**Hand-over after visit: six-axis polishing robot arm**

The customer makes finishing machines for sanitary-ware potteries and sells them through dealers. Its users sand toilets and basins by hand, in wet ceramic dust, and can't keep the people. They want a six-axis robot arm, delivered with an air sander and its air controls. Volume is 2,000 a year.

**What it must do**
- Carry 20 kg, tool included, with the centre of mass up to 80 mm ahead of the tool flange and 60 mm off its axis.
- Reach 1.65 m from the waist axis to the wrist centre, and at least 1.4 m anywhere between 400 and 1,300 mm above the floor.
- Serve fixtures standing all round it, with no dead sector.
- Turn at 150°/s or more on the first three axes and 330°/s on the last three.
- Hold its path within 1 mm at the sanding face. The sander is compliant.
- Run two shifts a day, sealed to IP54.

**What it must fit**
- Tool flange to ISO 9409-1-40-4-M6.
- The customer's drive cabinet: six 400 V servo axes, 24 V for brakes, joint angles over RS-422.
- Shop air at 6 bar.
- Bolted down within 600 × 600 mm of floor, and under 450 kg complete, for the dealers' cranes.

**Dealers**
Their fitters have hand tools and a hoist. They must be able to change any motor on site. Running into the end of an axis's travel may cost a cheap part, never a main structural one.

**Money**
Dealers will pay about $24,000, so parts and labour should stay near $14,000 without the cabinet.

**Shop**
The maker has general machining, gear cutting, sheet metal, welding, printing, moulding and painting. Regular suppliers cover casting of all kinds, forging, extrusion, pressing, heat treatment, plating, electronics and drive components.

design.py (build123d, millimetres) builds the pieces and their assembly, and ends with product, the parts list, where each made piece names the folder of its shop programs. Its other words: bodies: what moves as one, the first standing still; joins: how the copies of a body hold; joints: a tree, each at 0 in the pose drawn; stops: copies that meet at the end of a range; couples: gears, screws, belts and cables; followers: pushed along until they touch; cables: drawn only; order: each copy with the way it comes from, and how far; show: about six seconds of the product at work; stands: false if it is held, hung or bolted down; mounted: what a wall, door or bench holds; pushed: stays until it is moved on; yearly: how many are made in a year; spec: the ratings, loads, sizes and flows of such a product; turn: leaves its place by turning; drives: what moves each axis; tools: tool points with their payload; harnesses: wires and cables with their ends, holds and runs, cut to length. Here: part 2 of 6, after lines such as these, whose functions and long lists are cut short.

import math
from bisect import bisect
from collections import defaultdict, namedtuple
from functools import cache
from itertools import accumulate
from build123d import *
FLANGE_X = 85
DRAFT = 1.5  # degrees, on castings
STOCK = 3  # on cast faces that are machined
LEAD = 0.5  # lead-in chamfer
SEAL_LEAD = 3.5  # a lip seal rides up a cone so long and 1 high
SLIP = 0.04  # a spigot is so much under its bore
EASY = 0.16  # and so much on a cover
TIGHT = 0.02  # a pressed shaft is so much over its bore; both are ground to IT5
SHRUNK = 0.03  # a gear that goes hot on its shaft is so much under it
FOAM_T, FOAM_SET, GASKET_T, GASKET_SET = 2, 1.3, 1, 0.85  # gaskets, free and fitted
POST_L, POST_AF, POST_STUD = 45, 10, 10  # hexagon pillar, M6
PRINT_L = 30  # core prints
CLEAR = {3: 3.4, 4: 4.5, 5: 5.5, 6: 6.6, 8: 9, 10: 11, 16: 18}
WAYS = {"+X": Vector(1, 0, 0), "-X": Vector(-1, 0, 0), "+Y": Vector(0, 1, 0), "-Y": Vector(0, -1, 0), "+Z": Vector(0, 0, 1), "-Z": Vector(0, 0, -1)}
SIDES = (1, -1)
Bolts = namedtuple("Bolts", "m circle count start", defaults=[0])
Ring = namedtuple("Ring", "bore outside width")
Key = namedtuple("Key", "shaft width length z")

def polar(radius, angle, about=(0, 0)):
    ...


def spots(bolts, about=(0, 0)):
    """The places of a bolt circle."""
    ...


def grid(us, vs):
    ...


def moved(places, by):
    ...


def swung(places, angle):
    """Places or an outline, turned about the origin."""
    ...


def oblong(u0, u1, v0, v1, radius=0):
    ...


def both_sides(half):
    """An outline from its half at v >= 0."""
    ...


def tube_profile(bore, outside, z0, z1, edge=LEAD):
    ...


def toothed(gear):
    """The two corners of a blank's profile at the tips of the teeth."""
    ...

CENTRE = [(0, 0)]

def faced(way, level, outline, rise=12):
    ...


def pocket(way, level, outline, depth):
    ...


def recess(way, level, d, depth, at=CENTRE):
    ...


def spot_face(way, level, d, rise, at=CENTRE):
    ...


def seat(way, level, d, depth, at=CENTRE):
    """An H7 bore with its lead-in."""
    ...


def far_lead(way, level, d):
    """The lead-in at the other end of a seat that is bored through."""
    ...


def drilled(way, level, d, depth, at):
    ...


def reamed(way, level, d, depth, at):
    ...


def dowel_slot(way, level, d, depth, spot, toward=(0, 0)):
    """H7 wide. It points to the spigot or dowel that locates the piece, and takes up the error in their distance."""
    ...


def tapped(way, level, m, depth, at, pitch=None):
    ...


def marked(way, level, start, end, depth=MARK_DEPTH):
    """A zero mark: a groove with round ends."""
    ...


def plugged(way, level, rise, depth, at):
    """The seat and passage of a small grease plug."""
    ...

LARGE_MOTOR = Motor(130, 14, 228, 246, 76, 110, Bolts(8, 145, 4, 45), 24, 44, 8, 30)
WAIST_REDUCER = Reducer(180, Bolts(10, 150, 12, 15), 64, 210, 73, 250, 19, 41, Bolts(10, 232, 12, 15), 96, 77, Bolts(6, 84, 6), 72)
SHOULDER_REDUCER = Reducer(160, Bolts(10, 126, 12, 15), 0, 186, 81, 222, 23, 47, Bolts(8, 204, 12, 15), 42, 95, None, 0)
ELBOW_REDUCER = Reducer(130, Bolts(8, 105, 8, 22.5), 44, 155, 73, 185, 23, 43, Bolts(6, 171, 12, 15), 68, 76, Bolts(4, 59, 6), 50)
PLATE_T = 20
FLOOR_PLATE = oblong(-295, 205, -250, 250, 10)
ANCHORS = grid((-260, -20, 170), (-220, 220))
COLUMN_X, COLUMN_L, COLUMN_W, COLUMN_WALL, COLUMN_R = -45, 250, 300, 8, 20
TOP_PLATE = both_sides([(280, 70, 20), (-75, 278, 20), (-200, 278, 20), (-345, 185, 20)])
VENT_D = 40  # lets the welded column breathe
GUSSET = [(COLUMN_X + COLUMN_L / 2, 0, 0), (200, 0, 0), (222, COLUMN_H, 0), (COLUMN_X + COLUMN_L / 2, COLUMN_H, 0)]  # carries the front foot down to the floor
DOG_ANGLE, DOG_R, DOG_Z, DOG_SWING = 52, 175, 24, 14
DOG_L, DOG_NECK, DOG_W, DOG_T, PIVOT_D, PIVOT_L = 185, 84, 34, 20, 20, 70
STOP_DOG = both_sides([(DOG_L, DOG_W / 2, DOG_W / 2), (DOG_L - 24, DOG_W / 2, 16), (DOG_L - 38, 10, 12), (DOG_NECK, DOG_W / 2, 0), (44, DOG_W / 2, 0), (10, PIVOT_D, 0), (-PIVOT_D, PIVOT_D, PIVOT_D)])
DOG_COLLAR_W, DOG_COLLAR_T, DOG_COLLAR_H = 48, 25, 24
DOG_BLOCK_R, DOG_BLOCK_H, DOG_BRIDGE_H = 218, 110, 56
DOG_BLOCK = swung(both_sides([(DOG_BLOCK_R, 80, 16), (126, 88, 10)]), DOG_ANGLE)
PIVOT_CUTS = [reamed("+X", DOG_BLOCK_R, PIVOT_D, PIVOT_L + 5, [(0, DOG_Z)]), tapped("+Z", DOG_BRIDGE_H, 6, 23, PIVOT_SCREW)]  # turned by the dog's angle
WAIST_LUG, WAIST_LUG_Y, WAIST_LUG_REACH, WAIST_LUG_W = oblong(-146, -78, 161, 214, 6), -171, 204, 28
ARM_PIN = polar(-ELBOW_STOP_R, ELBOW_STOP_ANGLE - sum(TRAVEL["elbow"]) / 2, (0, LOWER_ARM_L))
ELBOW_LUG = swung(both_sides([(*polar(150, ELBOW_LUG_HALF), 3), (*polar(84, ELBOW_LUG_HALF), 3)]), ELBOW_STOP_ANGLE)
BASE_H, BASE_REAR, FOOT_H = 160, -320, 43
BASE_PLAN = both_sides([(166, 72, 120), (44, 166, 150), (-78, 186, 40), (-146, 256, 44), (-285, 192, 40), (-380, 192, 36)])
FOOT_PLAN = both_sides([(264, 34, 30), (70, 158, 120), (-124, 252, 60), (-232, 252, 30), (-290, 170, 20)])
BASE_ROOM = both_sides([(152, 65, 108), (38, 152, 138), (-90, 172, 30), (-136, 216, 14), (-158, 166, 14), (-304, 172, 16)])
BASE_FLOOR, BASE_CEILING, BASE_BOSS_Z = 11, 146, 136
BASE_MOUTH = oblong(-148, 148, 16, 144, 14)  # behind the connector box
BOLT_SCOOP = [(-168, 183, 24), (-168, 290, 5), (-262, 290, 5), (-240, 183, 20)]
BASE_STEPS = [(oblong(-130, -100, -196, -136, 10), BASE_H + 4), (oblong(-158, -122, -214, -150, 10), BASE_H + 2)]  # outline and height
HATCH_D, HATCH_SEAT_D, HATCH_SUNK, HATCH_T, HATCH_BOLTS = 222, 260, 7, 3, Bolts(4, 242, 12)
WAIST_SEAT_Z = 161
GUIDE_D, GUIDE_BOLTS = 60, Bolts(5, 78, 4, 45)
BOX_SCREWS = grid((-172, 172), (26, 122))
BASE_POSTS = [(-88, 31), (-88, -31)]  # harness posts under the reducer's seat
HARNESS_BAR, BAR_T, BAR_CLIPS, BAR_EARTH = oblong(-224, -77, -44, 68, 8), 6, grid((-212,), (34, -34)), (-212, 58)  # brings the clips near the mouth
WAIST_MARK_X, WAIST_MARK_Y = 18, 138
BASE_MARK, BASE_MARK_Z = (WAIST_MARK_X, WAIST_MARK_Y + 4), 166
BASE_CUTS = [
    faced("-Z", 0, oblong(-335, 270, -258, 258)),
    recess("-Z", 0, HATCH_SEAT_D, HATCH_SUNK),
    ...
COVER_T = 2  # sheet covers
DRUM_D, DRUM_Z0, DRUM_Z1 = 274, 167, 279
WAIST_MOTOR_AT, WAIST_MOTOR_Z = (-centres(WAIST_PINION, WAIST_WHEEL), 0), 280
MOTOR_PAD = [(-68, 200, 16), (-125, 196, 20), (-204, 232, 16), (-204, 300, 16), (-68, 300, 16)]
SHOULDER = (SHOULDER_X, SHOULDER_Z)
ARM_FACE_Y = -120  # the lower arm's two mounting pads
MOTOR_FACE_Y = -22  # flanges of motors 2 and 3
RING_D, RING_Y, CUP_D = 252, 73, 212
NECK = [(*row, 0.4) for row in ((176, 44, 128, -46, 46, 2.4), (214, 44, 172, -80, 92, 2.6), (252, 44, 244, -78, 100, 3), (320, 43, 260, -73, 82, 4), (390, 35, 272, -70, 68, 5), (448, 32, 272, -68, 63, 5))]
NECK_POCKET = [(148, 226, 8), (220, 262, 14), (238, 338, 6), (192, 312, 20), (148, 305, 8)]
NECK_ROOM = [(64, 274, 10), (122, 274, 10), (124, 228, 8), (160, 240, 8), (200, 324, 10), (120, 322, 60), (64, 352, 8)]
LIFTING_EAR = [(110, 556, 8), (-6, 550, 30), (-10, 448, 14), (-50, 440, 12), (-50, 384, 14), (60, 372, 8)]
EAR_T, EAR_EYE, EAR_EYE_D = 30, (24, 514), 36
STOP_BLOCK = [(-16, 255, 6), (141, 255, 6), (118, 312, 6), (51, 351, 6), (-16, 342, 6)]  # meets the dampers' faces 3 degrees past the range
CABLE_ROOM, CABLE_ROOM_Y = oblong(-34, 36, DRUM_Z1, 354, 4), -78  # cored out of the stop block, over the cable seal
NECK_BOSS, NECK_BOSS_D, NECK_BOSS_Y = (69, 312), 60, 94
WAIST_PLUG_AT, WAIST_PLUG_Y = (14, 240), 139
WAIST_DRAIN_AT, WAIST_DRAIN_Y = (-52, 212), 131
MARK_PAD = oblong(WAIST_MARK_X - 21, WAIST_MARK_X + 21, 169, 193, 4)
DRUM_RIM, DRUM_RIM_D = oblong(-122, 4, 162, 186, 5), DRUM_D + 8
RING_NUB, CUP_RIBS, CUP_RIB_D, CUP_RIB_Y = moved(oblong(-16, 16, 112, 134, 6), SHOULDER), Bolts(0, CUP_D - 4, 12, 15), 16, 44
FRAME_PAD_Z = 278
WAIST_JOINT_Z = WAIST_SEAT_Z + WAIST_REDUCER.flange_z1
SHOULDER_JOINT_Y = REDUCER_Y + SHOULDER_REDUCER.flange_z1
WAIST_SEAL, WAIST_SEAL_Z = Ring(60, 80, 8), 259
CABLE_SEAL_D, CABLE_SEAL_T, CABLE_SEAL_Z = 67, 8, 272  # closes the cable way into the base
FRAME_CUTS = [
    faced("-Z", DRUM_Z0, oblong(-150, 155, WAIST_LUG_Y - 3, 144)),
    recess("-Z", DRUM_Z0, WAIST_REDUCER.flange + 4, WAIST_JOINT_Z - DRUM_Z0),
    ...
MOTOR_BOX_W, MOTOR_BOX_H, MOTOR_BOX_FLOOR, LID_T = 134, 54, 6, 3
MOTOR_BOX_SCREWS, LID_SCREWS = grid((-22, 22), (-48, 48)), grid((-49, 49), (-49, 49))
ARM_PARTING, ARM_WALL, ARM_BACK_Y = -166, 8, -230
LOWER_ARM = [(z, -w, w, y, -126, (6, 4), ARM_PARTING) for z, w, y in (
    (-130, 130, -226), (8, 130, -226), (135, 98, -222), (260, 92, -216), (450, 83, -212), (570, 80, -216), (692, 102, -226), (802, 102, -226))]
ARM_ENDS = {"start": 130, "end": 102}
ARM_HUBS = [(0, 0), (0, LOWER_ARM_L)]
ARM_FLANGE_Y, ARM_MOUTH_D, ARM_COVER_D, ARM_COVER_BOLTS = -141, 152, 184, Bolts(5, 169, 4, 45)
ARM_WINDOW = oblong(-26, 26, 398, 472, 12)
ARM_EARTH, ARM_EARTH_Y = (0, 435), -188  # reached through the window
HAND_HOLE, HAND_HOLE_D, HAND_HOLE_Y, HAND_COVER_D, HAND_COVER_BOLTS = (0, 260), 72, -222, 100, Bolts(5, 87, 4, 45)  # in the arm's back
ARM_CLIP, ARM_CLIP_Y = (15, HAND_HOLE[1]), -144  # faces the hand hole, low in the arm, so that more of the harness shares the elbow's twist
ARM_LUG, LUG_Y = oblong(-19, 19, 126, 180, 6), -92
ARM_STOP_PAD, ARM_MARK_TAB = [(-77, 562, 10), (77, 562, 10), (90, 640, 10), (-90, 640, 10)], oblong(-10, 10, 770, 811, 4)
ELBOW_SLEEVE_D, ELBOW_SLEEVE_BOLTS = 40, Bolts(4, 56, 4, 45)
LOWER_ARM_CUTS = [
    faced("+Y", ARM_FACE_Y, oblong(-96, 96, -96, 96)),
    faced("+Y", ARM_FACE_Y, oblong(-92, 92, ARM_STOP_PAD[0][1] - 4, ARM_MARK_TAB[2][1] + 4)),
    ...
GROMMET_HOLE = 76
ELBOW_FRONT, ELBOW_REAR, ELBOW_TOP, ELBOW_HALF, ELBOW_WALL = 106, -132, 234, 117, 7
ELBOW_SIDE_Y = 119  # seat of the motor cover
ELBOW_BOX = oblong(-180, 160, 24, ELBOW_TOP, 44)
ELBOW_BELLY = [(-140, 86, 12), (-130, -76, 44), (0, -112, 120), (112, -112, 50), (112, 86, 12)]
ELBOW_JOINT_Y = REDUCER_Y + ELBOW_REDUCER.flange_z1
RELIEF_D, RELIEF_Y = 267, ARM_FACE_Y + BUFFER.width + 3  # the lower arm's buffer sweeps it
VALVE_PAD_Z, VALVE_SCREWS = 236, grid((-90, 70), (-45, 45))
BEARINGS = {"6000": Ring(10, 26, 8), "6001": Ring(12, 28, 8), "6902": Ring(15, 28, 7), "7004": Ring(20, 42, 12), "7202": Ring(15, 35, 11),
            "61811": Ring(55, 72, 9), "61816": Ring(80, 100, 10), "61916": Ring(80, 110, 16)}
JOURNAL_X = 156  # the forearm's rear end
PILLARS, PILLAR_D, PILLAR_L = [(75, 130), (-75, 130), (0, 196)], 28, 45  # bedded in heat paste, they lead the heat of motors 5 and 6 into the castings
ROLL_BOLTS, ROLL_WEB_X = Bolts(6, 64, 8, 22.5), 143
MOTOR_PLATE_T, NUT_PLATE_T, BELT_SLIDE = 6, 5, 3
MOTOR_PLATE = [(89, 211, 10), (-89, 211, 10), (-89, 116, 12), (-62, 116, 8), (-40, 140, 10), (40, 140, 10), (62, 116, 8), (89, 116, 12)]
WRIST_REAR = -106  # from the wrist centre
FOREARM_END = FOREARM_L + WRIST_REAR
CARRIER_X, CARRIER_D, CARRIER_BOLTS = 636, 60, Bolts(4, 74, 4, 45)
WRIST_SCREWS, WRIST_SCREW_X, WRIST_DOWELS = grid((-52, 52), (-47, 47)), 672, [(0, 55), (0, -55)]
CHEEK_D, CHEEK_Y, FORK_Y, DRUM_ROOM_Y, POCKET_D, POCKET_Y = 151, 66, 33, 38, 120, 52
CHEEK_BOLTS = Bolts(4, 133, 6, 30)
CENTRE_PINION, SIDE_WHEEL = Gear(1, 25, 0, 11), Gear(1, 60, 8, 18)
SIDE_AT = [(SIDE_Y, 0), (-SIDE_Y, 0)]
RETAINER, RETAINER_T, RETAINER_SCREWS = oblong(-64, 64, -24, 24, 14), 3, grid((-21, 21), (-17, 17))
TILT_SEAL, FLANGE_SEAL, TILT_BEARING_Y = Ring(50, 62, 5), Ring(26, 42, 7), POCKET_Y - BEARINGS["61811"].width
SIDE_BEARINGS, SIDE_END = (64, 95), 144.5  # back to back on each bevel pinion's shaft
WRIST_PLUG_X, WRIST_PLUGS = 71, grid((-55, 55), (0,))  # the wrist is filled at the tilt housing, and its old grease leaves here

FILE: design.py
WRIST_CUTS = [
    *[cut for way, s in (("+Y", 1), ("-Y", -1)) for cut in (
        spot_face(way, s * CHEEK_Y, 147, 16),
        seat(way, s * CHEEK_Y, POCKET_D, CHEEK_Y - POCKET_Y),
        seat(way, s * POCKET_Y, *BEARINGS["61811"][1:]),
        seat(way, s * TILT_BEARING_Y, TILT_SEAL.outside, TILT_SEAL.width + 2),
        tapped(way, s * CHEEK_Y, CHEEK_BOLTS.m, 9, spots(CHEEK_BOLTS)))],
    *plugged("+X", WRIST_PLUG_X, 5, 13, WRIST_PLUGS),
    marked("+X", CHEEK_D / 2, (DRUM_ROOM_Y - 1, 0), (DRUM_ROOM_Y + 5, 0), 2),
    faced("-X", WRIST_REAR, oblong(-85, 85, -67, 67)),
    seat("-X", WRIST_REAR, BEARINGS["7202"].outside, -WRIST_REAR - SIDE_BEARINGS[0], SIDE_AT),
    recess("-X", -SIDE_BEARINGS[0], 29, 15, SIDE_AT),
    recess("-X", -SIDE_BEARINGS[0], 22.6, 20.5, SIDE_AT),
    seat("-X", WRIST_REAR, BEARINGS["6000"].outside, 8),
    recess("-X", WRIST_REAR + 8, 20, 2),
    tapped("-X", WRIST_REAR, 6, 15, WRIST_SCREWS),
    tapped("-X", WRIST_REAR, 4, 9, RETAINER_SCREWS),
    reamed("-X", WRIST_REAR, 6, 8, WRIST_DOWELS),
]
CHEEK_SCREW_Y = 69
CHEEK_COVER = [(0, 71), (108, 71), (115, 63), (POCKET_D - EASY, 63, LEAD), (POCKET_D - EASY, CHEEK_Y), (145, CHEEK_Y), (145, 70), (136, 74), (0, 74)]
CHEEK_COVER_CUTS = [spot_face("+Z", CHEEK_SCREW_Y, 8, 6, spots(CHEEK_BOLTS)), drilled("+Z", CHEEK_SCREW_Y, CLEAR[4], 3, spots(CHEEK_BOLTS))]
PINION_SHAFT = [(19, 58), (19, SIDE_BEARINGS[0]), (15, SIDE_BEARINGS[0]), (15, SIDE_END, LEAD), (0, SIDE_END), (0, 45)]  # in one piece with its teeth
SIDE_KEY, SIDE_THREAD = Key(15, 5, 20, 125), tapped("+Z", SIDE_END, 5, 14, CENTRE)
SIDE_SPACER_Z = (SIDE_BEARINGS[0] + BEARINGS["7202"].width, SIDE_BEARINGS[1])
INNER_SPACER, OUTER_SPACER = tube_profile(15.1, 21, *SIDE_SPACER_Z, 0.3), tube_profile(29, 34.8, *SIDE_SPACER_Z, 0.3)  # paired by length to set the preload
SIDE_WHEEL_L = 39
SIDE_WHEEL_BLANK = [(15, 0, 0.3), (21, 0), (25, 2), (25, 8), *toothed(SIDE_WHEEL), (25, 18), (25, SIDE_WHEEL_L - 2), (21, SIDE_WHEEL_L), (15, SIDE_WHEEL_L, 0.3)]  # slides on
TUBE_D, TUBE_WALL, TUBE_X0, TUBE_X1, TUBE_FLAT = 15, 2, 71.5, 668.5, 7
ROD_D, ROD_X0, ROD_X1 = 10, 59, FOREARM_END + 7.5
ROD_WASHER, ROD_THREAD = Ring(4.3, 13, 2), tapped("+Z", ROD_X1, 4, 8, CENTRE)  # they clamp the rod's front bearing against its pinion
ROD_PINION_X, ROD_BUSH, FRONT_BUSH_X = 670.5, Ring(ROD_D + 0.05, 12, 10), 638  # the bush steadies the rod behind its pinion
DRIVE_TUBE = [(TUBE_D - 2 * TUBE_WALL, TUBE_X0, 0.3), (TUBE_D - 1.6, TUBE_X0), (TUBE_D, TUBE_X0 + 2.5), (TUBE_D, TUBE_X1, LEAD), (ROD_BUSH.outside, TUBE_X1, 0.3), (ROD_BUSH.outside, FRONT_BUSH_X),
              (TUBE_D - 2 * TUBE_WALL, FRONT_BUSH_X)]
DRIVE_ROD = [(0, ROD_X0), (ROD_D, ROD_X0, LEAD), (ROD_D, ROD_X1, LEAD), (0, ROD_X1)]
TUBE_PINION_X = TUBE_X1 - CENTRE_PINION.z1
TUBE_PINION_HUB, TUBE_PINION_SCREW_Z = 22, -5
TUBE_CUTS = [pocket("+X", TUBE_D / 2, moved(oblong(-12, 12, -4, 4, 3.5), (0, TUBE_PINION_X + TUBE_PINION_SCREW_Z)), TUBE_D / 2 - TUBE_FLAT)]
ROD_KEY = Key(ROD_D, 3, 16, 679.5)
TUBE_PINION_BLANK = [(TUBE_D - TIGHT, -16.5, 0.3), (19, -16.5), (TUBE_PINION_HUB, -14), (TUBE_PINION_HUB, 0), *toothed(CENTRE_PINION), (TUBE_D - TIGHT, 11, 0.3)]
TUBE_PINION_CUTS = [tapped("+X", TUBE_PINION_HUB / 2, 4, 5, [(0, TUBE_PINION_SCREW_Z)])]
ROD_PINION_BLANK = [(ROD_D - TIGHT, 0, 0.3), *toothed(CENTRE_PINION), (18, 11), (18, 17), (15, 18.5), (ROD_D - TIGHT, 18.5, 0.3)]
TILT_Y, TILT_DRUM_D, TILT_NOSE, TILT_NOSE_X, TILT_CAP_X, TILT_BORE, TRUNNION_PILOT = 36, 68, 31, 58, 73, 54, 32
RING_BOLTS, TRUNNION_BOLTS, CAP_SCREWS = Bolts(5, 41, 6, 30), Bolts(4, 41, 6, 30), grid((-23.5, 23.5), (-23.5, 23.5))
RING_DOWELS = Bolts(6, RING_BOLTS.circle, 2)  # carry the bend's torque from ring gear to tilt housing
GREASE_WAY, TILT_PLUG_X, TILT_PLUG = [(-TRUNNION_BOLTS.circle / 2, 0)], -30.5, (19, 0)
TILT_CUTS = [
    *[faced(way, s * TILT_Y, oblong(-38, 66, -38, 38)) for way, s in (("+Y", 1), ("-Y", -1))],
    seat("+Y", TILT_Y, TRUNNION_PILOT, 2 * TILT_Y + 1),
    far_lead("-Y", -TILT_Y, TRUNNION_PILOT),
    tapped("+Y", TILT_Y, RING_BOLTS.m, 14, spots(RING_BOLTS)),
    *[dowel_slot("+Y", TILT_Y, RING_DOWELS.m, 7, spot) for spot in spots(RING_DOWELS)],
    tapped("-Y", -TILT_Y, TRUNNION_BOLTS.m, 7, spots(TRUNNION_BOLTS)),
    drilled("-Y", -TILT_Y, 4, 7, GREASE_WAY),
    faced("+X", TILT_NOSE_X, oblong(-36, 36, -34, 34)),
    seat("+X", TILT_NOSE_X, TILT_BORE, 54),
    tapped("+X", TILT_NOSE_X, 4, 11, CAP_SCREWS),
    *plugged("-X", TILT_PLUG_X, 5, 20, [TILT_PLUG]),
]
RING_SEAT_Y, RING_WEB, RING_BORE, SHIM_T = 60.5, 4, 26, 0.5  # each bevel and mitre gear's shim is picked to set the backlash
RING_SCREW_Y = RING_SEAT_Y + SHIM_T + RING_WEB
MITRE_KEY, MITRE_Z0, MITRE_Z1 = Key(15, 5, 16, 28), 18.5, 37.5
MITRE_BORE = MITRE_KEY.shaft - SHRUNK  # pressed on warm: the grip carries axis 6's reversing peak torque, and the key backs it up
MITRE_SHIM, PRELOAD_SHIM = Ring(15, 21, SHIM_T), Ring(20, 28, 2)  # the second is picked to preload the flange's bearings, back to back
FLANGE_BEARINGS = (MITRE_Z1, MITRE_Z1 + BEARINGS["7004"].width + PRELOAD_SHIM.width)
CAP_RIB_X, FLANGE_SHOULDER_X, CAP_SCREW_X = FLANGE_BEARINGS[1] - PRELOAD_SHIM.width, FLANGE_BEARINGS[1] + BEARINGS["7004"].width, 69
FLANGE_CAP = [(42, MITRE_Z1, LEAD), (TILT_BORE - SLIP, MITRE_Z1, LEAD), (TILT_BORE - SLIP, TILT_NOSE_X + SHIM_T), (80, TILT_NOSE_X + SHIM_T), (80, TILT_CAP_X, LEAD),
              (42, TILT_CAP_X, LEAD), (42, FLANGE_BEARINGS[1]), (37, FLANGE_BEARINGS[1]), (37, CAP_RIB_X), (42, CAP_RIB_X)]
CAP_FLATS = [oblong(*u, *v, 8.5) for side in ((TILT_NOSE, TILT_NOSE + 18), (-TILT_NOSE - 18, -TILT_NOSE)) for u, v in ((side, (-36, 36)), ((-36, 36), side))]
FLANGE_CAP_CUTS = [
    *[pocket("+Z", TILT_CAP_X, flat, 15) for flat in CAP_FLATS],
    recess("+Z", TILT_CAP_X, 8, TILT_CAP_X - CAP_SCREW_X, CAP_SCREWS),
    drilled("+Z", CAP_SCREW_X, CLEAR[4], CAP_SCREW_X - TILT_NOSE_X, CAP_SCREWS),
    marked("+Z", TILT_CAP_X, (25, 0), (TILT_NOSE + 1, 0)),
]
CROSS_BEARINGS = [MITRE_Z1 + SHIM_T + k * BEARINGS["6902"].width for k in (0, 1)]  # the cross shaft runs in both trunnions
CROSS_FAR_BEARING = 5 - TILT_Y - BEARINGS["6001"].width  # on a thinner end, which the mitre gear passes freely
CROSS_END, CROSS_TURN = CROSS_FAR_BEARING + 0.5, 90  # so turned, its flange's holes stand over the trunnion's screws
TRUNNION_FOOT = [(28, TILT_Y - 5, LEAD), (TRUNNION_PILOT - SLIP, TILT_Y - 5, LEAD), (TRUNNION_PILOT - SLIP, TILT_Y), (TILT_SEAL.bore - 2, TILT_Y), (TILT_SEAL.bore, TILT_Y + 2.5),
                 (TILT_SEAL.bore, TILT_BEARING_Y + 0.5), (BEARINGS["61811"].bore, TILT_BEARING_Y + 0.5, LEAD)]  # the seal's track passes the bearing untouched
TILT_SHIM = Ring(BEARINGS["61811"].bore + 0.3, 60, SHIM_T)  # picked to take the end play out of the tilt housing's two bearings
BEND_COLLAR, TURN_COLLAR = ([(BEARINGS["61811"].bore, y), (TILT_SHIM.outside, y), (TILT_SHIM.outside, POCKET_Y + 2, LEAD)] for y in (POCKET_Y + TILT_SHIM.width, POCKET_Y))
RING_SEAT = [(54, RING_SEAT_Y, LEAD), (RING_BORE - SLIP, RING_SEAT_Y), (RING_BORE - SLIP, RING_SEAT_Y + 3, LEAD), (0, RING_SEAT_Y + 3)]
BEND_TRUNNION = [(0, 49), (28, 49), *TRUNNION_FOOT, *BEND_COLLAR, (54, POCKET_Y + 2), *RING_SEAT]
TURN_TRUNNION = [*TRUNNION_FOOT, *TURN_COLLAR, (24, POCKET_Y + 2), (24, POCKET_Y), (28, POCKET_Y)]
TRUNNION_SCREW_Y = 50
CROSS_SHAFT = [(0, CROSS_END), (12, CROSS_END, LEAD), (12, CROSS_END + 9), (14, CROSS_END + 10), (14, MITRE_Z0), (15, MITRE_Z0 + 1.5), (15, POCKET_Y), (19, POCKET_Y),
               (19, RING_SEAT_Y - 6), (54, RING_SEAT_Y - 6), *RING_SEAT]
CROSS_SPACER = tube_profile(14.1, 18, CROSS_FAR_BEARING + BEARINGS["6001"].width, MITRE_Z0, 0.3)
END_WASHER = Ring(5.3, 20, 3)
FLANGE_BOLTS, FLANGE_PIN, FLANGE_RECESS_D = Bolts(6, 40, 4, 45), [(20, 0)], 25  # ISO 9409-1-40-4-M6
TOOL_FLANGE = [(0, MITRE_Z0 + 0.5), (15, MITRE_Z0 + 0.5, LEAD), (15, MITRE_Z1 + 1), (20, MITRE_Z1 + 1, LEAD), (20, FLANGE_SHOULDER_X), (FLANGE_SEAL.bore - 2, FLANGE_SHOULDER_X),
               (FLANGE_SEAL.bore, FLANGE_SHOULDER_X + SEAL_LEAD), (FLANGE_SEAL.bore, 75), (50, 75, LEAD), (50, FLANGE_X, LEAD), (FLANGE_RECESS_D, FLANGE_X, LEAD),
               (FLANGE_RECESS_D, FLANGE_X - 6), (0, FLANGE_X - 6)]
TOOL_FLANGE_CUTS = [tapped("+Z", FLANGE_X, FLANGE_BOLTS.m, 10, spots(FLANGE_BOLTS)), reamed("+Z", FLANGE_X, 6, 10, FLANGE_PIN),
                    tapped("-Z", TOOL_FLANGE[0][1], 5, 14, CENTRE), marked("+X", 25, (0, 74), (0, 79))]
CROSS_THREAD = tapped("-Z", CROSS_END, 5, 14, CENTRE)
CROSS_SHAFT_CUTS = [tapped("+Z", RING_SEAT_Y, RING_BOLTS.m, 6, spots(RING_BOLTS)), drilled("+Z", RING_SEAT_Y, 8, 6, spots(TRUNNION_BOLTS._replace(start=0))), CROSS_THREAD]
BEND_TRUNNION_CUTS = [drilled("+Z", RING_SEAT_Y, CLEAR[5], RING_SEAT_Y - TILT_Y, spots(RING_BOLTS)), reamed("+Z", RING_SEAT_Y, RING_DOWELS.m, RING_SEAT_Y - TILT_Y, spots(RING_DOWELS))]
TURN_TRUNNION_CUTS = [spot_face("+Z", TRUNNION_SCREW_Y, 7.5, 4, spots(TRUNNION_BOLTS)), drilled("+Z", TRUNNION_SCREW_Y, CLEAR[4], TRUNNION_SCREW_Y - TILT_Y, spots(TRUNNION_BOLTS)),
                      drilled("+Z", POCKET_Y + 2, 4, POCKET_Y + 2 - TILT_Y, GREASE_WAY)]
WAIST_GUIDE_CUTS = [drilled("-Z", -6, CLEAR[5], 6, spots(GUIDE_BOLTS))]
ELBOW_SLEEVE_CUTS = [drilled("-Z", -5, CLEAR[4], 5, spots(ELBOW_SLEEVE_BOLTS))]
WAIST_WHEEL_CUTS = [drilled("+Z", 8, CLEAR[6], 8, spots(WAIST_REDUCER.hub_bolts))]
ELBOW_WHEEL_CUTS = [drilled("+Z", 6, CLEAR[4], 6, spots(ELBOW_REDUCER.hub_bolts))]
ROLL_WHEEL_CUTS = [drilled("+Z", JOURNAL_X, CLEAR[6], JOURNAL_X - ROLL_WEB_X, spots(ROLL_BOLTS))]
TUBE_CARRIER_CUTS = [drilled("+Z", CARRIER_X + 5, CLEAR[4], 5, spots(CARRIER_BOLTS))]

# ---------------------------------------------------------------- tool; z runs out from the wrist centre
ADAPTER_Z, ADAPTER_WEB_Z, ADAPTER_RIM_Z, ADAPTER_SCREWS = 113, 95, 107, grid((-12, 12), (-38, 38))
TOOL_ADAPTER = [(16, FLANGE_X - 4), (FLANGE_RECESS_D - SLIP, FLANGE_X - 4, LEAD), (FLANGE_RECESS_D - SLIP, FLANGE_X), (58, FLANGE_X, LEAD),
                (58, ADAPTER_RIM_Z), (90, ADAPTER_RIM_Z, 1), (90, ADAPTER_Z, LEAD), (16, ADAPTER_Z)]
TOOL_ADAPTER_CUTS = [
    recess("+Z", ADAPTER_Z, 11, ADAPTER_Z - ADAPTER_WEB_Z, spots(FLANGE_BOLTS)),
    drilled("+Z", ADAPTER_WEB_Z, CLEAR[6], ADAPTER_WEB_Z - FLANGE_X, spots(FLANGE_BOLTS)),
    drilled("+Z", ADAPTER_Z, CLEAR[5], ADAPTER_Z - ADAPTER_RIM_Z, ADAPTER_SCREWS),
    reamed("+Z", ADAPTER_Z, 6, ADAPTER_Z - FLANGE_X, FLANGE_PIN),
]
SANDER = [(0, ADAPTER_Z), (96, ADAPTER_Z, 2), (96, 124), (84, 127), (84, 134), (104, 138), (104, 150), (88, 153), (104, 158), (88, 163), (104, 168), (120, 168, 2), (120, 186, 2), (72, 186), (72, 200), (98, 204), (98, 232), (84, 246), (12.1, 246), (12.1, 222), (18.1, 222), (18.1, 215.9), (0, 215.9)]
SANDER_THREADS = [tapped("-Z", ADAPTER_Z, 5, 10, ADAPTER_SCREWS)]
SANDER_PORTS, SANDER_PORT_X, SANDER_PORT_Z = (-12, 12), 64, 144
MOTOR_PORT_Z = 216  # a short hose bridges the compliance unit's stroke
SANDING_PAD = [(0, 216), (18, 216), (18, 221.9), (12, 221.9), (12, 249), (60, 249), (92, 260), (92, 282, 2), (0, 282)]

# ---------------------------------------------------------------- connector box, seen from behind: (y, z)
BOX_T, BOX_R, BOX_X, BOX_HALF, BOX_Z0, BOX_Z1, BOX_FLANGE = 2, 2, -400, 160, 4, 158, 183
GUARD_AT, BUTTON_GUARD = (78, 126), both_sides([(63, 7, 5), (50, 22, 8), (-50, 22, 8), (-63, 7, 5)])
BUTTON_GUARD_HOLES = grid((-56, 56), (0,))
BUTTON_GUARD_SCREWS = moved(BUTTON_GUARD_HOLES, GUARD_AT)
BUTTON_PITCH, BUTTON_HOLE = 15, 12
KEYS = [(BUTTON_PITCH * (2.5 - k), 0) for k in range(6)]  # grey rubber, sunk in the guard against knocks
BUTTONS = moved(KEYS, GUARD_AT)
BOARD_T, BOARD_GAP, SWITCH_H, KEY_GAP = 1.6, 10, 5, 0.6
BOX_SEAT, BOX_SHIM = BASE_REAR - FOAM_SET, Ring(7, 13, FOAM_SET)  # a ring round each screw stops the box on its foam
BRAKE_BOARD, BRAKE_BOARD_HOLES = oblong(-50, 50, -38, 22, 2), grid((-30, 30), (-14, 14))  # about the buttons' middle
MEASURING_AT = (-82, 120)
MEASURING_BOARD, MEASURING_BOARD_HOLES = oblong(-62, 100, -32, 22, 2), grid((-48, 0, 48), (-16, 16))
SIGNAL_AT, POWER_AT, AIR_AT = (104, 50), (-10, 54), (-111, 56)
SIGNAL_SCREWS, POWER_SCREWS, AIR_SCREWS = grid((-28, 28), (-28, 28)), grid((-51, 51), (-16, 16)), grid((-25, 25), (-22, 22))
SIGNAL_HOLE, POWER_HOLE, AIR_HOLE = 30, oblong(-42, 42, -18, 18, 3), 30
SOCKET_T, SOCKET_INSIDE, POWER_SOCKET_H, ROUND_SOCKET_H, ROUND_PLUG_H = 4, 20, 24, 16, 48
HOOD_GLAND, HOOD_H = (12, 0), 62
POWER_CONTACTS, POWER_EARTHS = grid([7 * (4.5 - k) for k in range(10)], [7 * (1.5 - k) for k in range(4)]), grid((38, -38), (0,))  # the insert's crimp contacts and PE screws
BOX_RELIEF, BOX_GAP, BOX_HOLE, STANDOFF_D = 1, 0.4, 7, 4.2  # the seam sealer in the corners is not drawn
BATTERY_D, BATTERY_CLIP, BOX_EARTH = 26, (-352, -60), (-360, 62)
BOARD_SCREWS = moved(BRAKE_BOARD_HOLES, GUARD_AT) + moved(MEASURING_BOARD_HOLES, MEASURING_AT)
SOCKET_SCREWS = moved(SIGNAL_SCREWS, SIGNAL_AT) + moved(POWER_SCREWS, POWER_AT) + moved(AIR_SCREWS, AIR_AT)
PANEL_HOLES = [
    (BUTTON_HOLE, BUTTONS), (SIGNAL_HOLE, [SIGNAL_AT]), (AIR_HOLE, [AIR_AT]),
    (STANDOFF_D, BOARD_SCREWS + BUTTON_GUARD_SCREWS),
    (CLEAR[4], SOCKET_SCREWS),
]

# ---------------------------------------------------------------- sheet pieces on frame and elbow
BRACKET_T, BRACKET_R, GUARD_T, RAIL_T = 3, 4, 4, 6
CLIP_T, CLIP_W, UPPER_BUNDLE, LOWER_BUNDLE = 2, 14, 23, 16
# Where a bundle passes a cable seal, resin is cast round it and between its cables, to a smooth, tight plug; only its rim is drawn
UPPER_POTTING, LOWER_POTTING = Ring(UPPER_BUNDLE + 0.5, 28, 12), Ring(LOWER_BUNDLE, 21, 12)
UPPER_WAY, LOWER_WAY, SLIT = (0, -12), (0, 16), 0.3  # through the waist's cable seal; both cable seals are slit to go round their plugs
ELBOW_POTTING = [(UPPER_POTTING.bore, -5), (30, -5, LEAD), (30, -0.3), (27.4, -0.3), (27.4, 1.8), (30, 1.8), (30, 7, LEAD), (UPPER_POTTING.bore, 7)]
ELBOW_CABLE_SEAL = [(27, 0), (35.2, 0), (34.8, 10, 0.5), (31.6, 10), (31, 1.5), (27, 1.5)]  # its lip runs in the plug's groove
# The harness is tied on the line of axis 3, so that it only twists there and does not bend
HARNESS_BRACKET = [(78, MOTOR_FACE_Y + POST_L), (UPPER_BUNDLE / 2 + 0.5, MOTOR_FACE_Y + POST_L), (UPPER_BUNDLE / 2 + 0.5, 64)]  # outer face, (x, y)
HARNESS_BRACKET_W, TIE_Y, TIE_NECK, TIE_NOTCH = 36, 55, 16, 9
POWER_LEAD_D, SIGNAL_LEAD_D, AIR_D = 8, 6, 8
CABLE_GUARD, CABLE_GUARD_X = [(126, FRAME_PAD_Z), (90, FRAME_PAD_Z), (90, 392)], (-46, 22)  # outer face, (y, z)
CABLE_GUARD_EYE, CABLE_GUARD_EYE_D = (-6, 334), 36
VALVE_PLATE, VALVE_PLATE_X = [(-70, VALVE_PAD_Z + BRACKET_T), (134, VALVE_PAD_Z + BRACKET_T), (134, 88)], (-140, 162)  # outer face, (y, z)
VALVE_SIDE_Y = VALVE_PLATE[1][0]
VALVES_AT, VALVES_SCREWS, VALVE_ROWS, VALVE_PORT_X, VALVE_PORT_Z = (8, 196), grid((-46, 46), (-25, 25)), (-14, 0, 14), 52, 24
REGULATORS, REGULATOR_SCREWS = [(112, 88), (20, 88)], grid((-34, 34), (0,))
FILTER_AT, FOOT_T, PORT_D, PORT_Z, PORT_REACH = (-120, 78), 6, 12, 22, 30
HOSE_BRACKET = [(118, 108, 2), (134, 108, 2), (134, 283, 3), (152, 283, 2), (152, 295, 2), (-138, 295, 10), (-138, 190, 2), (-124, 190, 2), (-124, 283, 4), (118, 283, 4)]
HOSE_BRACKET_SCREWS = [(126, 124), (126, 210), (-131, 204)]
VALVE_TOP_SCREWS = [p for centre in REGULATORS for p in moved(REGULATOR_SCREWS, centre)] + moved([p[::-1] for p in REGULATOR_SCREWS], FILTER_AT)

# flat pieces: outline or diameter, thickness, holes
LID = oblong(-MOTOR_BOX_W / 2, MOTOR_BOX_W / 2, -MOTOR_BOX_W / 2, MOTOR_BOX_W / 2, 30)
FLAT = {
    "floor plate": (FLOOR_PLATE, PLATE_T, [(20, ANCHORS), (VENT_D, [(COLUMN_X, 0)])]),
    "top plate": (TOP_PLATE, PLATE_T, []),
    "gusset": (GUSSET, PLATE_T, []),
    "stop dog": (STOP_DOG, DOG_T, []),
    "bottom plate": (HATCH_SEAT_D - 2, HATCH_T, [(CLEAR[4], spots(HATCH_BOLTS))]),
    "hatch gasket": (HATCH_SEAT_D - 2, GASKET_T, [(CLEAR[4], spots(HATCH_BOLTS)), (HATCH_D + 4, CENTRE)]),
    "motor gasket": (120, GASKET_T, [(CLEAR[5], MOTOR_BOX_SCREWS), (LARGE_MOTOR.cap + 1, CENTRE)]),
    "harness bar": (HARNESS_BAR, BAR_T, [(CLEAR[6], BASE_POSTS)]),
    "hand hole cover": (HAND_COVER_D, COVER_T, [(CLEAR[5], spots(HAND_COVER_BOLTS))]),
    "box gasket": (oblong(-BOX_FLANGE, BOX_FLANGE, 2, BASE_H, 20), FOAM_T, [(BOX_SHIM.outside + 0.5, BOX_SCREWS)]),
    "nut plate": (oblong(-30, 30, -30, 30, 5), NUT_PLATE_T, [(44, CENTRE)]),
    "gear shim": (54, SHIM_T, [(RING_BORE + 0.5, CENTRE), (CLEAR[5], spots(RING_BOLTS)), (CLEAR[6], spots(RING_DOWELS))]),
    "tilt shim": (TILT_SHIM.outside, TILT_SHIM.width, [(TILT_SHIM.bore, CENTRE)]),
    "cap shim": (oblong(-TILT_NOSE, TILT_NOSE, -TILT_NOSE, TILT_NOSE, 10), SHIM_T, [(TILT_BORE + 0.5, CENTRE), (CLEAR[4], CAP_SCREWS)]),
    "button guard": (BUTTON_GUARD, SOCKET_T, [(CLEAR[3], BUTTON_GUARD_HOLES), (BUTTON_HOLE, KEYS)]),
    "motor box lid": (LID, LID_T, [(CLEAR[4], LID_SCREWS)]),
    "lid gasket": (LID, GASKET_T, [(CLEAR[4], LID_SCREWS)]),
    "hub cover": (ARM_COVER_D, COVER_T, [(CLEAR[5], spots(ARM_COVER_BOLTS)), (GROMMET_HOLE, CENTRE)]),
    "arm cover": (ARM_COVER_D, COVER_T, [(CLEAR[5], spots(ARM_COVER_BOLTS))]),
    "bearing retainer": (RETAINER, RETAINER_T, [(CLEAR[4], RETAINER_SCREWS), (29.5, SIDE_AT), (22, CENTRE)]),
    "motor plate": (MOTOR_PLATE, MOTOR_PLATE_T, [(CLEAR[6], PILLARS)]),
    "hose bracket": (HOSE_BRACKET, RAIL_T, [(CLEAR[4], HOSE_BRACKET_SCREWS)]),
}


# ================================================================ shapes that many pieces use
def point(axis, level, u, v):
    return Vector({"X": (level, u, v), "Y": (u, level, v), "Z": (u, v, level)}[axis])


def at(way, level, spot=(0, 0), turn=0):
    """A place whose z points along way; its x lies turn degrees from u toward v."""
    return Location(Plane(point(way[1], level, *spot), point(way[1], 0, *polar(1, turn)), WAYS[way]))


def corners(outline):
    """Each corner as (start, middle, end) of its arc."""
    out = []
    for before, (u, v, radius), after in zip(outline[-1:] + outline[:-1], outline, outline[1:] + outline[:1]):
        here = Vector(u, v)
        a, b = (Vector(before[:2]) - here).normalized(), (Vector(after[:2]) - here).normalized()
        half = math.acos(a.dot(b)) / 2
        out.append((here + a * (radius / math.tan(half)), here + (a + b).normalized() * (radius / math.sin(half) - radius), here + b * (radius / math.tan(half))))
    return out


def sheet(axis, level, outline):
    """The face inside an outline."""
    arcs = [[point(axis, level, p.X, p.Y) for p in corner] for corner in corners(outline)]
    edges = []
    for (a, m, b), following in zip(arcs, arcs[1:] + arcs[:1]):
        edges += [Edge.make_three_point_arc(a, m, b)] if (a - b).length > 1e-6 else []
        edges += [Edge.make_line(b, following[0])] if (b - following[0]).length > 1e-6 else []
    return Face(Wire(edges))


def inset(outline, by):
    """The outline moved inward."""
    sense = math.copysign(1, sum(a[0] * b[1] - a[1] * b[0] for a, b in zip(outline, outline[1:] + outline[:1])))
    out = []
    for before, (u, v, radius), after in zip(outline[-1:] + outline[:-1], outline, outline[1:] + outline[:1]):
        a, b = (Vector(u, v) - Vector(before[:2])).normalized(), (Vector(after[:2]) - Vector(u, v)).normalized()
        shift = Vector(-a.Y - b.Y, a.X + b.X) * (sense * by / (1 + a.dot(b)))
        out.append((u + shift.X, v + shift.Y, radius and max(radius - by * math.copysign(1, sense * a.cross(b).Z), 0)))
    return out

def prism(axis, outline, start, end, draft=0, edge=0):
    """An outline drawn from one level to another, narrowing by the draft, its far edge rounded."""
    face, reach = sheet(axis, start, outline), point(axis, end - start, 0, 0)
    solid = Solid.extrude(face, reach)
    if draft:
        walls = [f for f in solid.faces() if abs(f.normal_at().dot(reach.normalized())) < 0.5]
        solid = solid.draft(walls, Plane(face.center(), z_dir=reach), draft)
    return solid.fillet(edge, solid.faces().sort_by(Axis((0, 0, 0), reach))[-1].edges()) if edge else solid


def parted(axis, outline, low, high, edge=0, parting=0):
    """An outline drawn both ways from the mould's parting."""
    return prism(axis, outline, parting, low, DRAFT, edge) + prism(axis, outline, parting, high, DRAFT, edge)


def boss(axis, spot, d, start, end, draft=DRAFT, edge=0):
    """A round pad, d across where it starts."""
    way, height = ("+" if end > start else "-") + axis, abs(end - start)
    plane = Plane(at(way, start, spot, 37))
    solid = Solid.make_cone(d / 2, d / 2 - height * math.tan(math.radians(draft)), height, plane) if draft else Solid.make_cylinder(d / 2, height, plane)
    return solid.fillet(edge, solid.faces().sort_by(Axis((0, 0, 0), WAYS[way]))[-1].edges()) if edge else solid


def rod(axis, spot, d, start, end):
    return boss(axis, spot, d, start, end, 0)


def barrel(axis, spot, d, low, high, edge=0):
    """A round body drawn both ways from the parting."""
    return boss(axis, spot, d, 0, low, DRAFT, edge) + boss(axis, spot, d, 0, high, DRAFT, edge)


def chamfered(profile):
    """A profile's points (radius, z), with its chamfers."""
    points, out = [Vector(p[0] / 2, p[1]) for p in profile], []
    for before, here, after, row in zip(points[-1:] + points[:-1], points, points[1:] + points[:1], profile):
        out += [here + (other - here).normalized() * row[2] for other in (before, after)] if len(row) > 2 else [here]
    return [(p.X, p.Y) for p in out]


def half_section(profile):
    return Face(Wire.make_polygon([(r, 0, z) for r, z in chamfered(profile)]))


def cutter(cut):
    """What one machined feature takes away, at each of its places."""
    sign = 1 if cut.way[0] == "+" else -1
    if cut.kind in ("face", "pocket"):
        return [prism(cut.way[1], cut.size, cut.level, cut.level + sign * cut.depth * (1 if cut.kind == "face" else -1))]
    if cut.kind == "mark":
        ((u0, v0), (u1, v1)), r = sorted(cut.spots), cut.size / 2
        return [prism(cut.way[1], oblong(u0 - r, u1 + r, v0 - r, v1 + r, r), cut.level, cut.level - sign * cut.depth)]
    if cut.kind == "long hole":
        ((u0, v0), (u1, v1)), r = cut.spots, cut.size / 2
        outline = swung(oblong(-r, math.dist(*cut.spots) + r, -r, r, r), math.degrees(math.atan2(v1 - v0, u1 - u0)))
        return [prism(cut.way[1], moved(outline, (u0, v0)), cut.level, cut.level - sign * cut.depth)]
    d, floor = cut.size, -cut.depth
    wall = [(d, floor), (d, 0)]
    if cut.kind in ("seat", "lead"):
        wall = [(d, floor), (d, -LEAD), (d + 2 * LEAD, 0)]
    elif cut.kind == "tap":
        wall = [(d - cut.pitch, floor - 2.5 * cut.pitch), (d - cut.pitch, floor), *wall]
    elif cut.kind == "ream":
        wall = [(d - 0.2, floor - 1), (d - 0.2, floor), *wall]
    tool = Solid.revolve(half_section([(0, wall[0][1]), *wall, (0, 0)]), 360, Axis.Z)
    return [at(cut.way, cut.level, spot, 53) * tool for spot in cut.spots]


def machine(cuts):
    """Takes the features from the part that is being built."""
    for cut in cuts:
        add(cutter(cut), mode=Mode.SUBTRACT, clean=False)


def threads(cuts):
    return [{"male": False, "d": c.size, "pitch": c.pitch, "from": list(p), "to": list(p - WAYS[c.way] * c.depth)}
            for c in cuts if c.kind == "tap" for p in (point(c.way[1], c.level, *spot) for spot in c.spots)]


def section_wire(x, y0, y1, z0, z1, n, mid, slope):
    """One row's outline. n: 2 an ellipse, 6 nearly square. Both halves lean in from mid by slope."""
    y, half, edges = (y0 + y1) / 2, (y1 - y0) / 2, []
    for high, power in zip((z1 - mid, z0 - mid), n):
        lean = min(slope * abs(high), 0.6 * half)
        turns = [k * math.pi / 400 for k in range(401)]
        rise = [abs(math.sin(t)) ** (2 / power) if 0 < k < 400 else 0 for k, t in enumerate(turns)]
        fine = [Vector(x, y + (half - lean * r) * math.copysign(abs(math.cos(t)) ** (2 / power), math.cos(t)), mid + high * r) for t, r in zip(turns, rise)]
        run = [0, *accumulate((b - a).length for a, b in zip(fine, fine[1:]))]
        marks = [(bisect(run, s := run[-1] * k / 12) - 1, s) for k in range(1, 12)]
        points = [fine[0], *(fine[i] + (fine[i + 1] - fine[i]) * ((s - run[i]) / (run[i + 1] - run[i])) for i, s in marks), fine[-1]]
        ways = [Vector(0, -lean, way * high).normalized() * (run[-1] / 12) for way in SIDES]
        edges.append(Edge.make_spline(points, ways, parameters=list(range(13)), scale=False))
    return Wire(edges)


def round_end(row, depth):
    """Rows that close an end as a barrel."""
    x, y0, y1, z0, z1, n, mid = row
    y, out = (y0 + y1) / 2, []
    for f in (0.12, 0.2, 0.3, 0.4, 0.5, 0.6, 0.7, 0.8, 0.87, 0.93, 0.97, 0.99, 1):
        fz = 1 - (1 - f) ** 4 * 1.3
        out.append((x + depth * (1 - math.sqrt(1 - f * f)), y + (y0 - y) * f, y + (y1 - y) * f, mid + (z0 - mid) * fz, mid + (z1 - mid) * fz, n, mid))
    return out


def even(rows):
    """Rows at even steps, on curves through the given ones."""
    flat = [(*r[:5], *(r[5] if isinstance(r[5], tuple) else (r[5], r[5])), r[6]) for r in rows]
    steps = [math.hypot(b[0] - a[0], max(abs(v - u) for u, v in zip(a[1:5], b[1:5]))) for a, b in zip(flat, flat[1:])]
    rates = [[(v - u) / h for u, v in zip(a, b)] for a, b, h in zip(flat, flat[1:], steps)]
    slopes = [rates[0], *([2 * p * q / (p + q) if p * q > 0 else 0 for p, q in zip(a, b)] for a, b in zip(rates, rates[1:])), rates[-1]]
    out, count = [], min(max(round(sum(steps) / 15), 20), 40)
    for i in range(count):
        s, k = i * sum(steps) / (count - 1), 0
        while k < len(steps) - 1 and s > steps[k]:
            s, k = s - steps[k], k + 1
        t, h = s / steps[k], steps[k]
        r = [(1 + 2 * t) * (1 - t) ** 2 * a + t * (1 - t) ** 2 * h * p + t * t * (3 - 2 * t) * b + t * t * (t - 1) * h * q
             for a, b, p, q in zip(flat[k], flat[k + 1], slopes[k], slopes[k + 1])]
        out.append((*r[:5], (r[5], r[6]), r[7]))
    return out


def flowing(rows, wall=0, start=0, end=0, draft=DRAFT, plane=Plane.XY):
    """A smooth body lofted through rows; with wall, the room inside it. start, end: the radius of a barrel end."""
    if wall:
        near = [(rows[max(k - 1, 0)], rows[min(k + 1, len(rows) - 1)]) for k in range(len(rows))]
        rows = [(r[0], *(r[i] + wall * math.hypot(1, (b[i] - a[i]) / (b[0] - a[0])) * (1 if i % 2 else -1) for i in range(1, 5)), *r[5:]) for r, (a, b) in zip(rows, near)]
    if start:
        rows = round_end((rows[0][0] + wall, *rows[0][1:]), start - wall) + rows[1:]
    if end:
        rows = rows[:-1] + round_end((rows[-1][0] - wall, *rows[-1][1:]), wall - end)[::-1]
    rows = even(rows)
    near = [(rows[max(k - 1, 0)], rows[min(k + 1, len(rows) - 1)]) for k in range(len(rows))]
    steep = [min(math.hypot(1, max(abs(b[1] - a[1]), abs(b[2] - a[2])) / (b[0] - a[0])), 4) for a, b in near]
    return Solid.make_loft([plane * section_wire(*r, math.tan(math.radians(draft)) * s) for r, s in zip(rows, steep)])


UPRIGHT = Plane((0, 0, 0), (0, 0, 1), (0, 1, 0))  # rows along z, across x, high y
ON_EDGE = Plane((0, 0, 0), (1, 0, 0), (0, 1, 0))  # rows along x, across z, high y


def folded(path, thickness, radius):
    """The section of a bent strip whose one face follows path; the metal lies to its right."""
    ways = [(Vector(b) - Vector(a)).normalized() for a, b in zip(path, path[1:])]
    near, far = [], []
    for p, a, b in zip(path, ways[:1] + ways, ways + ways[-1:]):
        bend, shift = round(a.cross(b).Z), Vector(a.Y + b.Y, -a.X - b.X) * (thickness / (1 + a.dot(b)))
        near.append((*p, bend and radius + thickness * (bend < 0)))
        far.append((p[0] + shift.X, p[1] + shift.Y, bend and radius + thickness * (bend > 0)))
    return near + far[::-1]


def pierce(axis, level, d, places, reach=10):
    """Plain holes through a wall of the part that is being built."""
    add([rod(axis, spot, d, level - reach, level + reach) for spot in places], mode=Mode.SUBTRACT)


# ================================================================ castings: the outside as cast, the core, and the piece as machined
def dog_pocket():
    """A vee whose cheeks meet the dog's collar flat; a bridge across its foot carries the pivot's outer end."""
    lean, low, high = math.radians(DOG_SWING), -STOCK - 1, DOG_BLOCK_H + 1
    cheek = [(DOG_COLLAR_W / 2 / math.cos(lean) + (z - DOG_Z) * math.tan(lean), z, 0) for z in (low, high)]
    vee = prism("X", cheek + [(-y, z, 0) for y, z, _ in cheek[::-1]], DOG_R - 20, DOG_BLOCK_R + 20)
    room = [prism("Z", oblong(DOG_R - 0.8 - (z - low) * math.tan(math.radians(DRAFT)), front, -60, 60), z, high, -DRAFT) for front, z in ((DOG_R + DOG_T + 0.8, low), (DOG_BLOCK_R + 10, DOG_BRIDGE_H))]
    return Rot(0, 0, DOG_ANGLE) * (vee & (room[0] + room[1]))


@cache
def base_outside():
    with BuildPart() as base:
        add(prism("Z", BASE_PLAN, -STOCK, BASE_H, 3, 24))
        for side in SIDES:
            add(prism("Z", [(x, side * y, r) for x, y, r in BOLT_SCOOP], FOOT_H, BASE_H + 5, -3), mode=Mode.SUBTRACT)
        add(prism("Z", FOOT_PLAN, -STOCK, FOOT_H + STOCK, 3, 6))
        add(boss("Z", (0, 0), 206, BASE_H - 5, BASE_MARK_Z + STOCK, 8))
        add(prism("Z", DOG_BLOCK, -STOCK, DOG_BLOCK_H, 2, 3))
        add(dog_pocket(), mode=Mode.SUBTRACT)
        add(boss("Z", BASE_MARK, 26, BASE_H - 20, BASE_MARK_Z + STOCK, 3))
        for outline, top in BASE_STEPS:
            add(prism("Z", outline, BASE_H - 36, top, 3))
        split(bisect_by=Plane((BASE_REAR - 5.5, 0, 0), z_dir=(1, 0, -0.02)))
    return base.part


@cache
def base_core():
    with BuildPart() as core:
        add(prism("Z", BASE_ROOM, BASE_FLOOR, BASE_CEILING, 2, 8))
        add(boss("Z", (0, 0), 210, BASE_CEILING + 1, BASE_BOSS_Z - STOCK, 10), mode=Mode.SUBTRACT)
        add(boss("Z", (0, 0), 280, BASE_FLOOR - 1, BASE_FLOOR + 9, 20), mode=Mode.SUBTRACT)
        add(rod("Z", (0, 0), HATCH_D, -STOCK - PRINT_L, BASE_FLOOR + 10))
        add(rod("Z", (0, 0), GUIDE_D - 6, BASE_BOSS_Z - 10, WAIST_SEAT_Z + PRINT_L))
        add(prism("X", BASE_MOUTH, BASE_REAR - PRINT_L - 7, BASE_REAR + 50))
    return core.part


def make_base():
    with BuildPart() as base:
        add(base_outside())
        add(base_core(), mode=Mode.SUBTRACT)
        machine(BASE_CUTS)
        add([Rot(0, 0, DOG_ANGLE) * cutter(cut)[0] for cut in PIVOT_CUTS], mode=Mode.SUBTRACT, clean=False)
    return base.part


@cache
def frame_outside():
    with BuildPart() as frame:
        revolve(half_section([(0, DRUM_Z0 - 12), (DRUM_D, DRUM_Z0 - 12), (DRUM_D, DRUM_Z1 - 6), (0, DRUM_Z1)]).rotate(Axis.Z, 190), Axis.Z)
        fillet(frame.edges().filter_by(GeomType.CIRCLE).sort_by(Axis.Z)[-1], 14)
        add(parted("Y", oblong(-150, 150, DRUM_Z0 - 5.5, 300), -150, 150), mode=Mode.INTERSECT)
        add(parted("Y", MOTOR_PAD, -69, 69, 12) & parted("Y", oblong(-220, -40, 180, WAIST_MOTOR_Z + 5), -80, 80))
        add(prism("Y", oblong(-49, 25, 258, FRAME_PAD_Z + 6, 5), 0, 126, DRAFT))  # pad of the cable guard
        add(prism("Y", oblong(-76, -6, 262, FRAME_PAD_Z + 6, 5), 0, -70, DRAFT))  # pad of the harness clip
        add(flowing(NECK, plane=UPRIGHT))
        add(boss("Y", SHOULDER, RING_D, 0, RING_Y, DRAFT, 9) + boss("Y", SHOULDER, RING_D, 0, SHOULDER_JOINT_Y - STOCK, DRAFT, 4))
        add(parted("Y", LIFTING_EAR, -EAR_T / 2, EAR_T / 2, 5))
        add(prism("Y", STOP_BLOCK, 0, -114, DRAFT, 2))
        add(boss("Y", NECK_BOSS, NECK_BOSS_D, 0, NECK_BOSS_Y, DRAFT, 4))
        add(boss("Y", WAIST_PLUG_AT, 44, 100, WAIST_PLUG_Y + STOCK, 3))
        add(boss("Y", WAIST_DRAIN_AT, 26, 100, WAIST_DRAIN_Y + 2, 3))
        add(prism("Y", MARK_PAD, 110, WAIST_MARK_Y, DRAFT))
        add(prism("Y", DRUM_RIM, 0, DRUM_RIM_D / 2 + 1, DRAFT) & rod("Z", (0, 0), DRUM_RIM_D, BASE_H, DRUM_Z1))
        add(parted("Y", RING_NUB, -EAR_T / 2, RING_Y - 10, 2))
        add(prism("Y", WAIST_LUG, 0, WAIST_LUG_Y, DRAFT) & rod("Z", (0, 0), 2 * WAIST_LUG_REACH, BASE_H, DRUM_Z1))
    return frame.part


@cache
def frame_core():
    with BuildPart() as core:
        add(rod("Z", (0, 0), WAIST_REDUCER.flange - 2, DRUM_Z0 - 6 - PRINT_L, WAIST_JOINT_Z - STOCK))
        add(rod("Z", (0, 0), WAIST_REDUCER.body - 8, DRUM_Z0, WAIST_SEAL_Z - STOCK))
        add(rod("Z", (0, 0), GUIDE_D - 6, DRUM_Z0, DRUM_Z1 + PRINT_L))
        add(rod("Z", (0, 0), CABLE_SEAL_D, CABLE_SEAL_Z, FRAME_PAD_Z + 8))
        add(prism("Y", CABLE_ROOM, 0, CABLE_ROOM_Y, DRAFT))
        add(rod("Z", (WAIST_DRAIN_AT[0], 91), 18, WAIST_DRAIN_AT[1] - 6, WAIST_SEAL_Z - 8))  # leads old grease past the reducer to the drain
        add(rod("Z", WAIST_MOTOR_AT, 84, 232, WAIST_MOTOR_Z + PRINT_L))  # room of the pinion
        add(boss("Y", SHOULDER, CUP_D, RING_Y, MOTOR_FACE_Y + STOCK, 2, 8))
        add([boss("Y", spot, CUP_RIB_D, MOTOR_FACE_Y, CUP_RIB_Y) for spot in spots(CUP_RIBS, SHOULDER)], mode=Mode.SUBTRACT)
        add(boss("Y", SHOULDER, CUP_D, RING_Y, RING_Y + PRINT_L, 5))
        add(rod("Y", SHOULDER, LARGE_MOTOR.pilot - 8, -60, 0))
        add(rod("Y", SHOULDER, SHOULDER_REDUCER.body - 8, SHOULDER_JOINT_Y - STOCK - PRINT_L, -41))
        add(prism("Y", NECK_POCKET, -80 - PRINT_L, 44, 0, 5))
        add(prism("Y", NECK_ROOM, 0, 54, 0, 8) + prism("Y", NECK_ROOM, 0, -52, 0, 8))
    return core.part


def make_frame():
    with BuildPart() as frame:
        add(frame_outside())
        add(frame_core(), mode=Mode.SUBTRACT)
        machine(FRAME_CUTS)
    return frame.part


@cache
def lower_arm_outside():
    with BuildPart() as arm:
        add(flowing(LOWER_ARM, plane=UPRIGHT, **ARM_ENDS))
        for hub, d in zip(ARM_HUBS, (196, 166)):
            add(boss("Y", hub, d, -150, ARM_FACE_Y + STOCK, 6))
            add(boss("Y", hub, ARM_COVER_D + 8, -180, ARM_BACK_Y - STOCK, 3))
        add(prism("Y", oblong(-86, 86, 112, 192, 10), -156, ARM_FACE_Y + STOCK, 3))  # pad of the dampers
        add(prism("Y", ARM_LUG, ARM_FACE_Y, LUG_Y, DRAFT, 3))
        add(prism("Y", ARM_STOP_PAD, -156, ARM_FACE_Y + STOCK, 3))
        add(prism("Y", ARM_MARK_TAB, ARM_PARTING, ARM_FACE_Y + STOCK, DRAFT))
        add(boss("Y", HAND_HOLE, HAND_COVER_D + 8, -200, HAND_HOLE_Y - STOCK, 3))
    return arm.part


@cache
def lower_arm_core():
    with BuildPart() as core:
        add(flowing(LOWER_ARM, ARM_WALL, plane=UPRIGHT, **ARM_ENDS))
        for hub, d in zip(ARM_HUBS, (186, 160)):
            add(boss("Y", hub, d, ARM_FACE_Y, ARM_FLANGE_Y - STOCK, 10), mode=Mode.SUBTRACT)
            add(boss("Y", hub, ARM_COVER_D + 4, ARM_BACK_Y, ARM_BACK_Y + 19, 6), mode=Mode.SUBTRACT)
            add(rod("Y", hub, ARM_MOUTH_D, ARM_BACK_Y - STOCK - PRINT_L, -190))
        add(boss("Y", ARM_EARTH, 32, -210, ARM_EARTH_Y + STOCK, 10), mode=Mode.SUBTRACT)
        add(boss("Y", HAND_HOLE, HAND_COVER_D + 6, HAND_HOLE_Y, HAND_HOLE_Y + 18, 6), mode=Mode.SUBTRACT)
        add(rod("Y", HAND_HOLE, HAND_HOLE_D, HAND_HOLE_Y - STOCK - PRINT_L, -190))
        add(prism("Y", moved(oblong(-26, 26, -11, 11, 10), HAND_HOLE), -130, ARM_CLIP_Y - STOCK, 5), mode=Mode.SUBTRACT)  # pad of the harness clip
        add(boss("Y", ARM_PIN, 56, ARM_FACE_Y, ARM_FACE_Y - 62, 3), mode=Mode.SUBTRACT)
        add(prism("Y", ARM_WINDOW, -150, -126 + PRINT_L))
    return core.part


def make_lower_arm():
    with BuildPart() as arm:
        add(lower_arm_outside())
        add(lower_arm_core(), mode=Mode.SUBTRACT)
        machine(LOWER_ARM_CUTS)
    return arm.part


@cache
def elbow_housing_outside():
    with BuildPart() as housing:
        add(parted("Y", ELBOW_BOX, -ELBOW_HALF, ELBOW_HALF, 38))
        add(prism("Y", ELBOW_BELLY, 0, ELBOW_SIDE_Y + STOCK, DRAFT, 3) + prism("Y", ELBOW_BELLY, 0, -57, DRAFT, 9))
        add(boss("Y", (0, 0), 208, 0, ELBOW_JOINT_Y - STOCK, DRAFT, 4))
        add(boss("Y", (0, 0), RELIEF_D, -ELBOW_HALF - 1, RELIEF_Y, 5) - prism("Y", ELBOW_LUG, RELIEF_Y, -ELBOW_HALF - 2, DRAFT), mode=Mode.SUBTRACT)
        for x in sorted({x for x, _ in VALVE_SCREWS}):
            add(parted("Y", oblong(x - 13, x + 13, ELBOW_TOP - 12, VALVE_PAD_Z + 4, 4), -58, 58, 2))
        add(prism("Z", both_sides([(ELBOW_FRONT + 5.5, 0, 0), (ELBOW_FRONT + 2, 126, 0), (ELBOW_REAR - 2, 126, 24), (ELBOW_REAR - 5.5, 0, 0)]), -140, 260), mode=Mode.INTERSECT)
    return housing.part
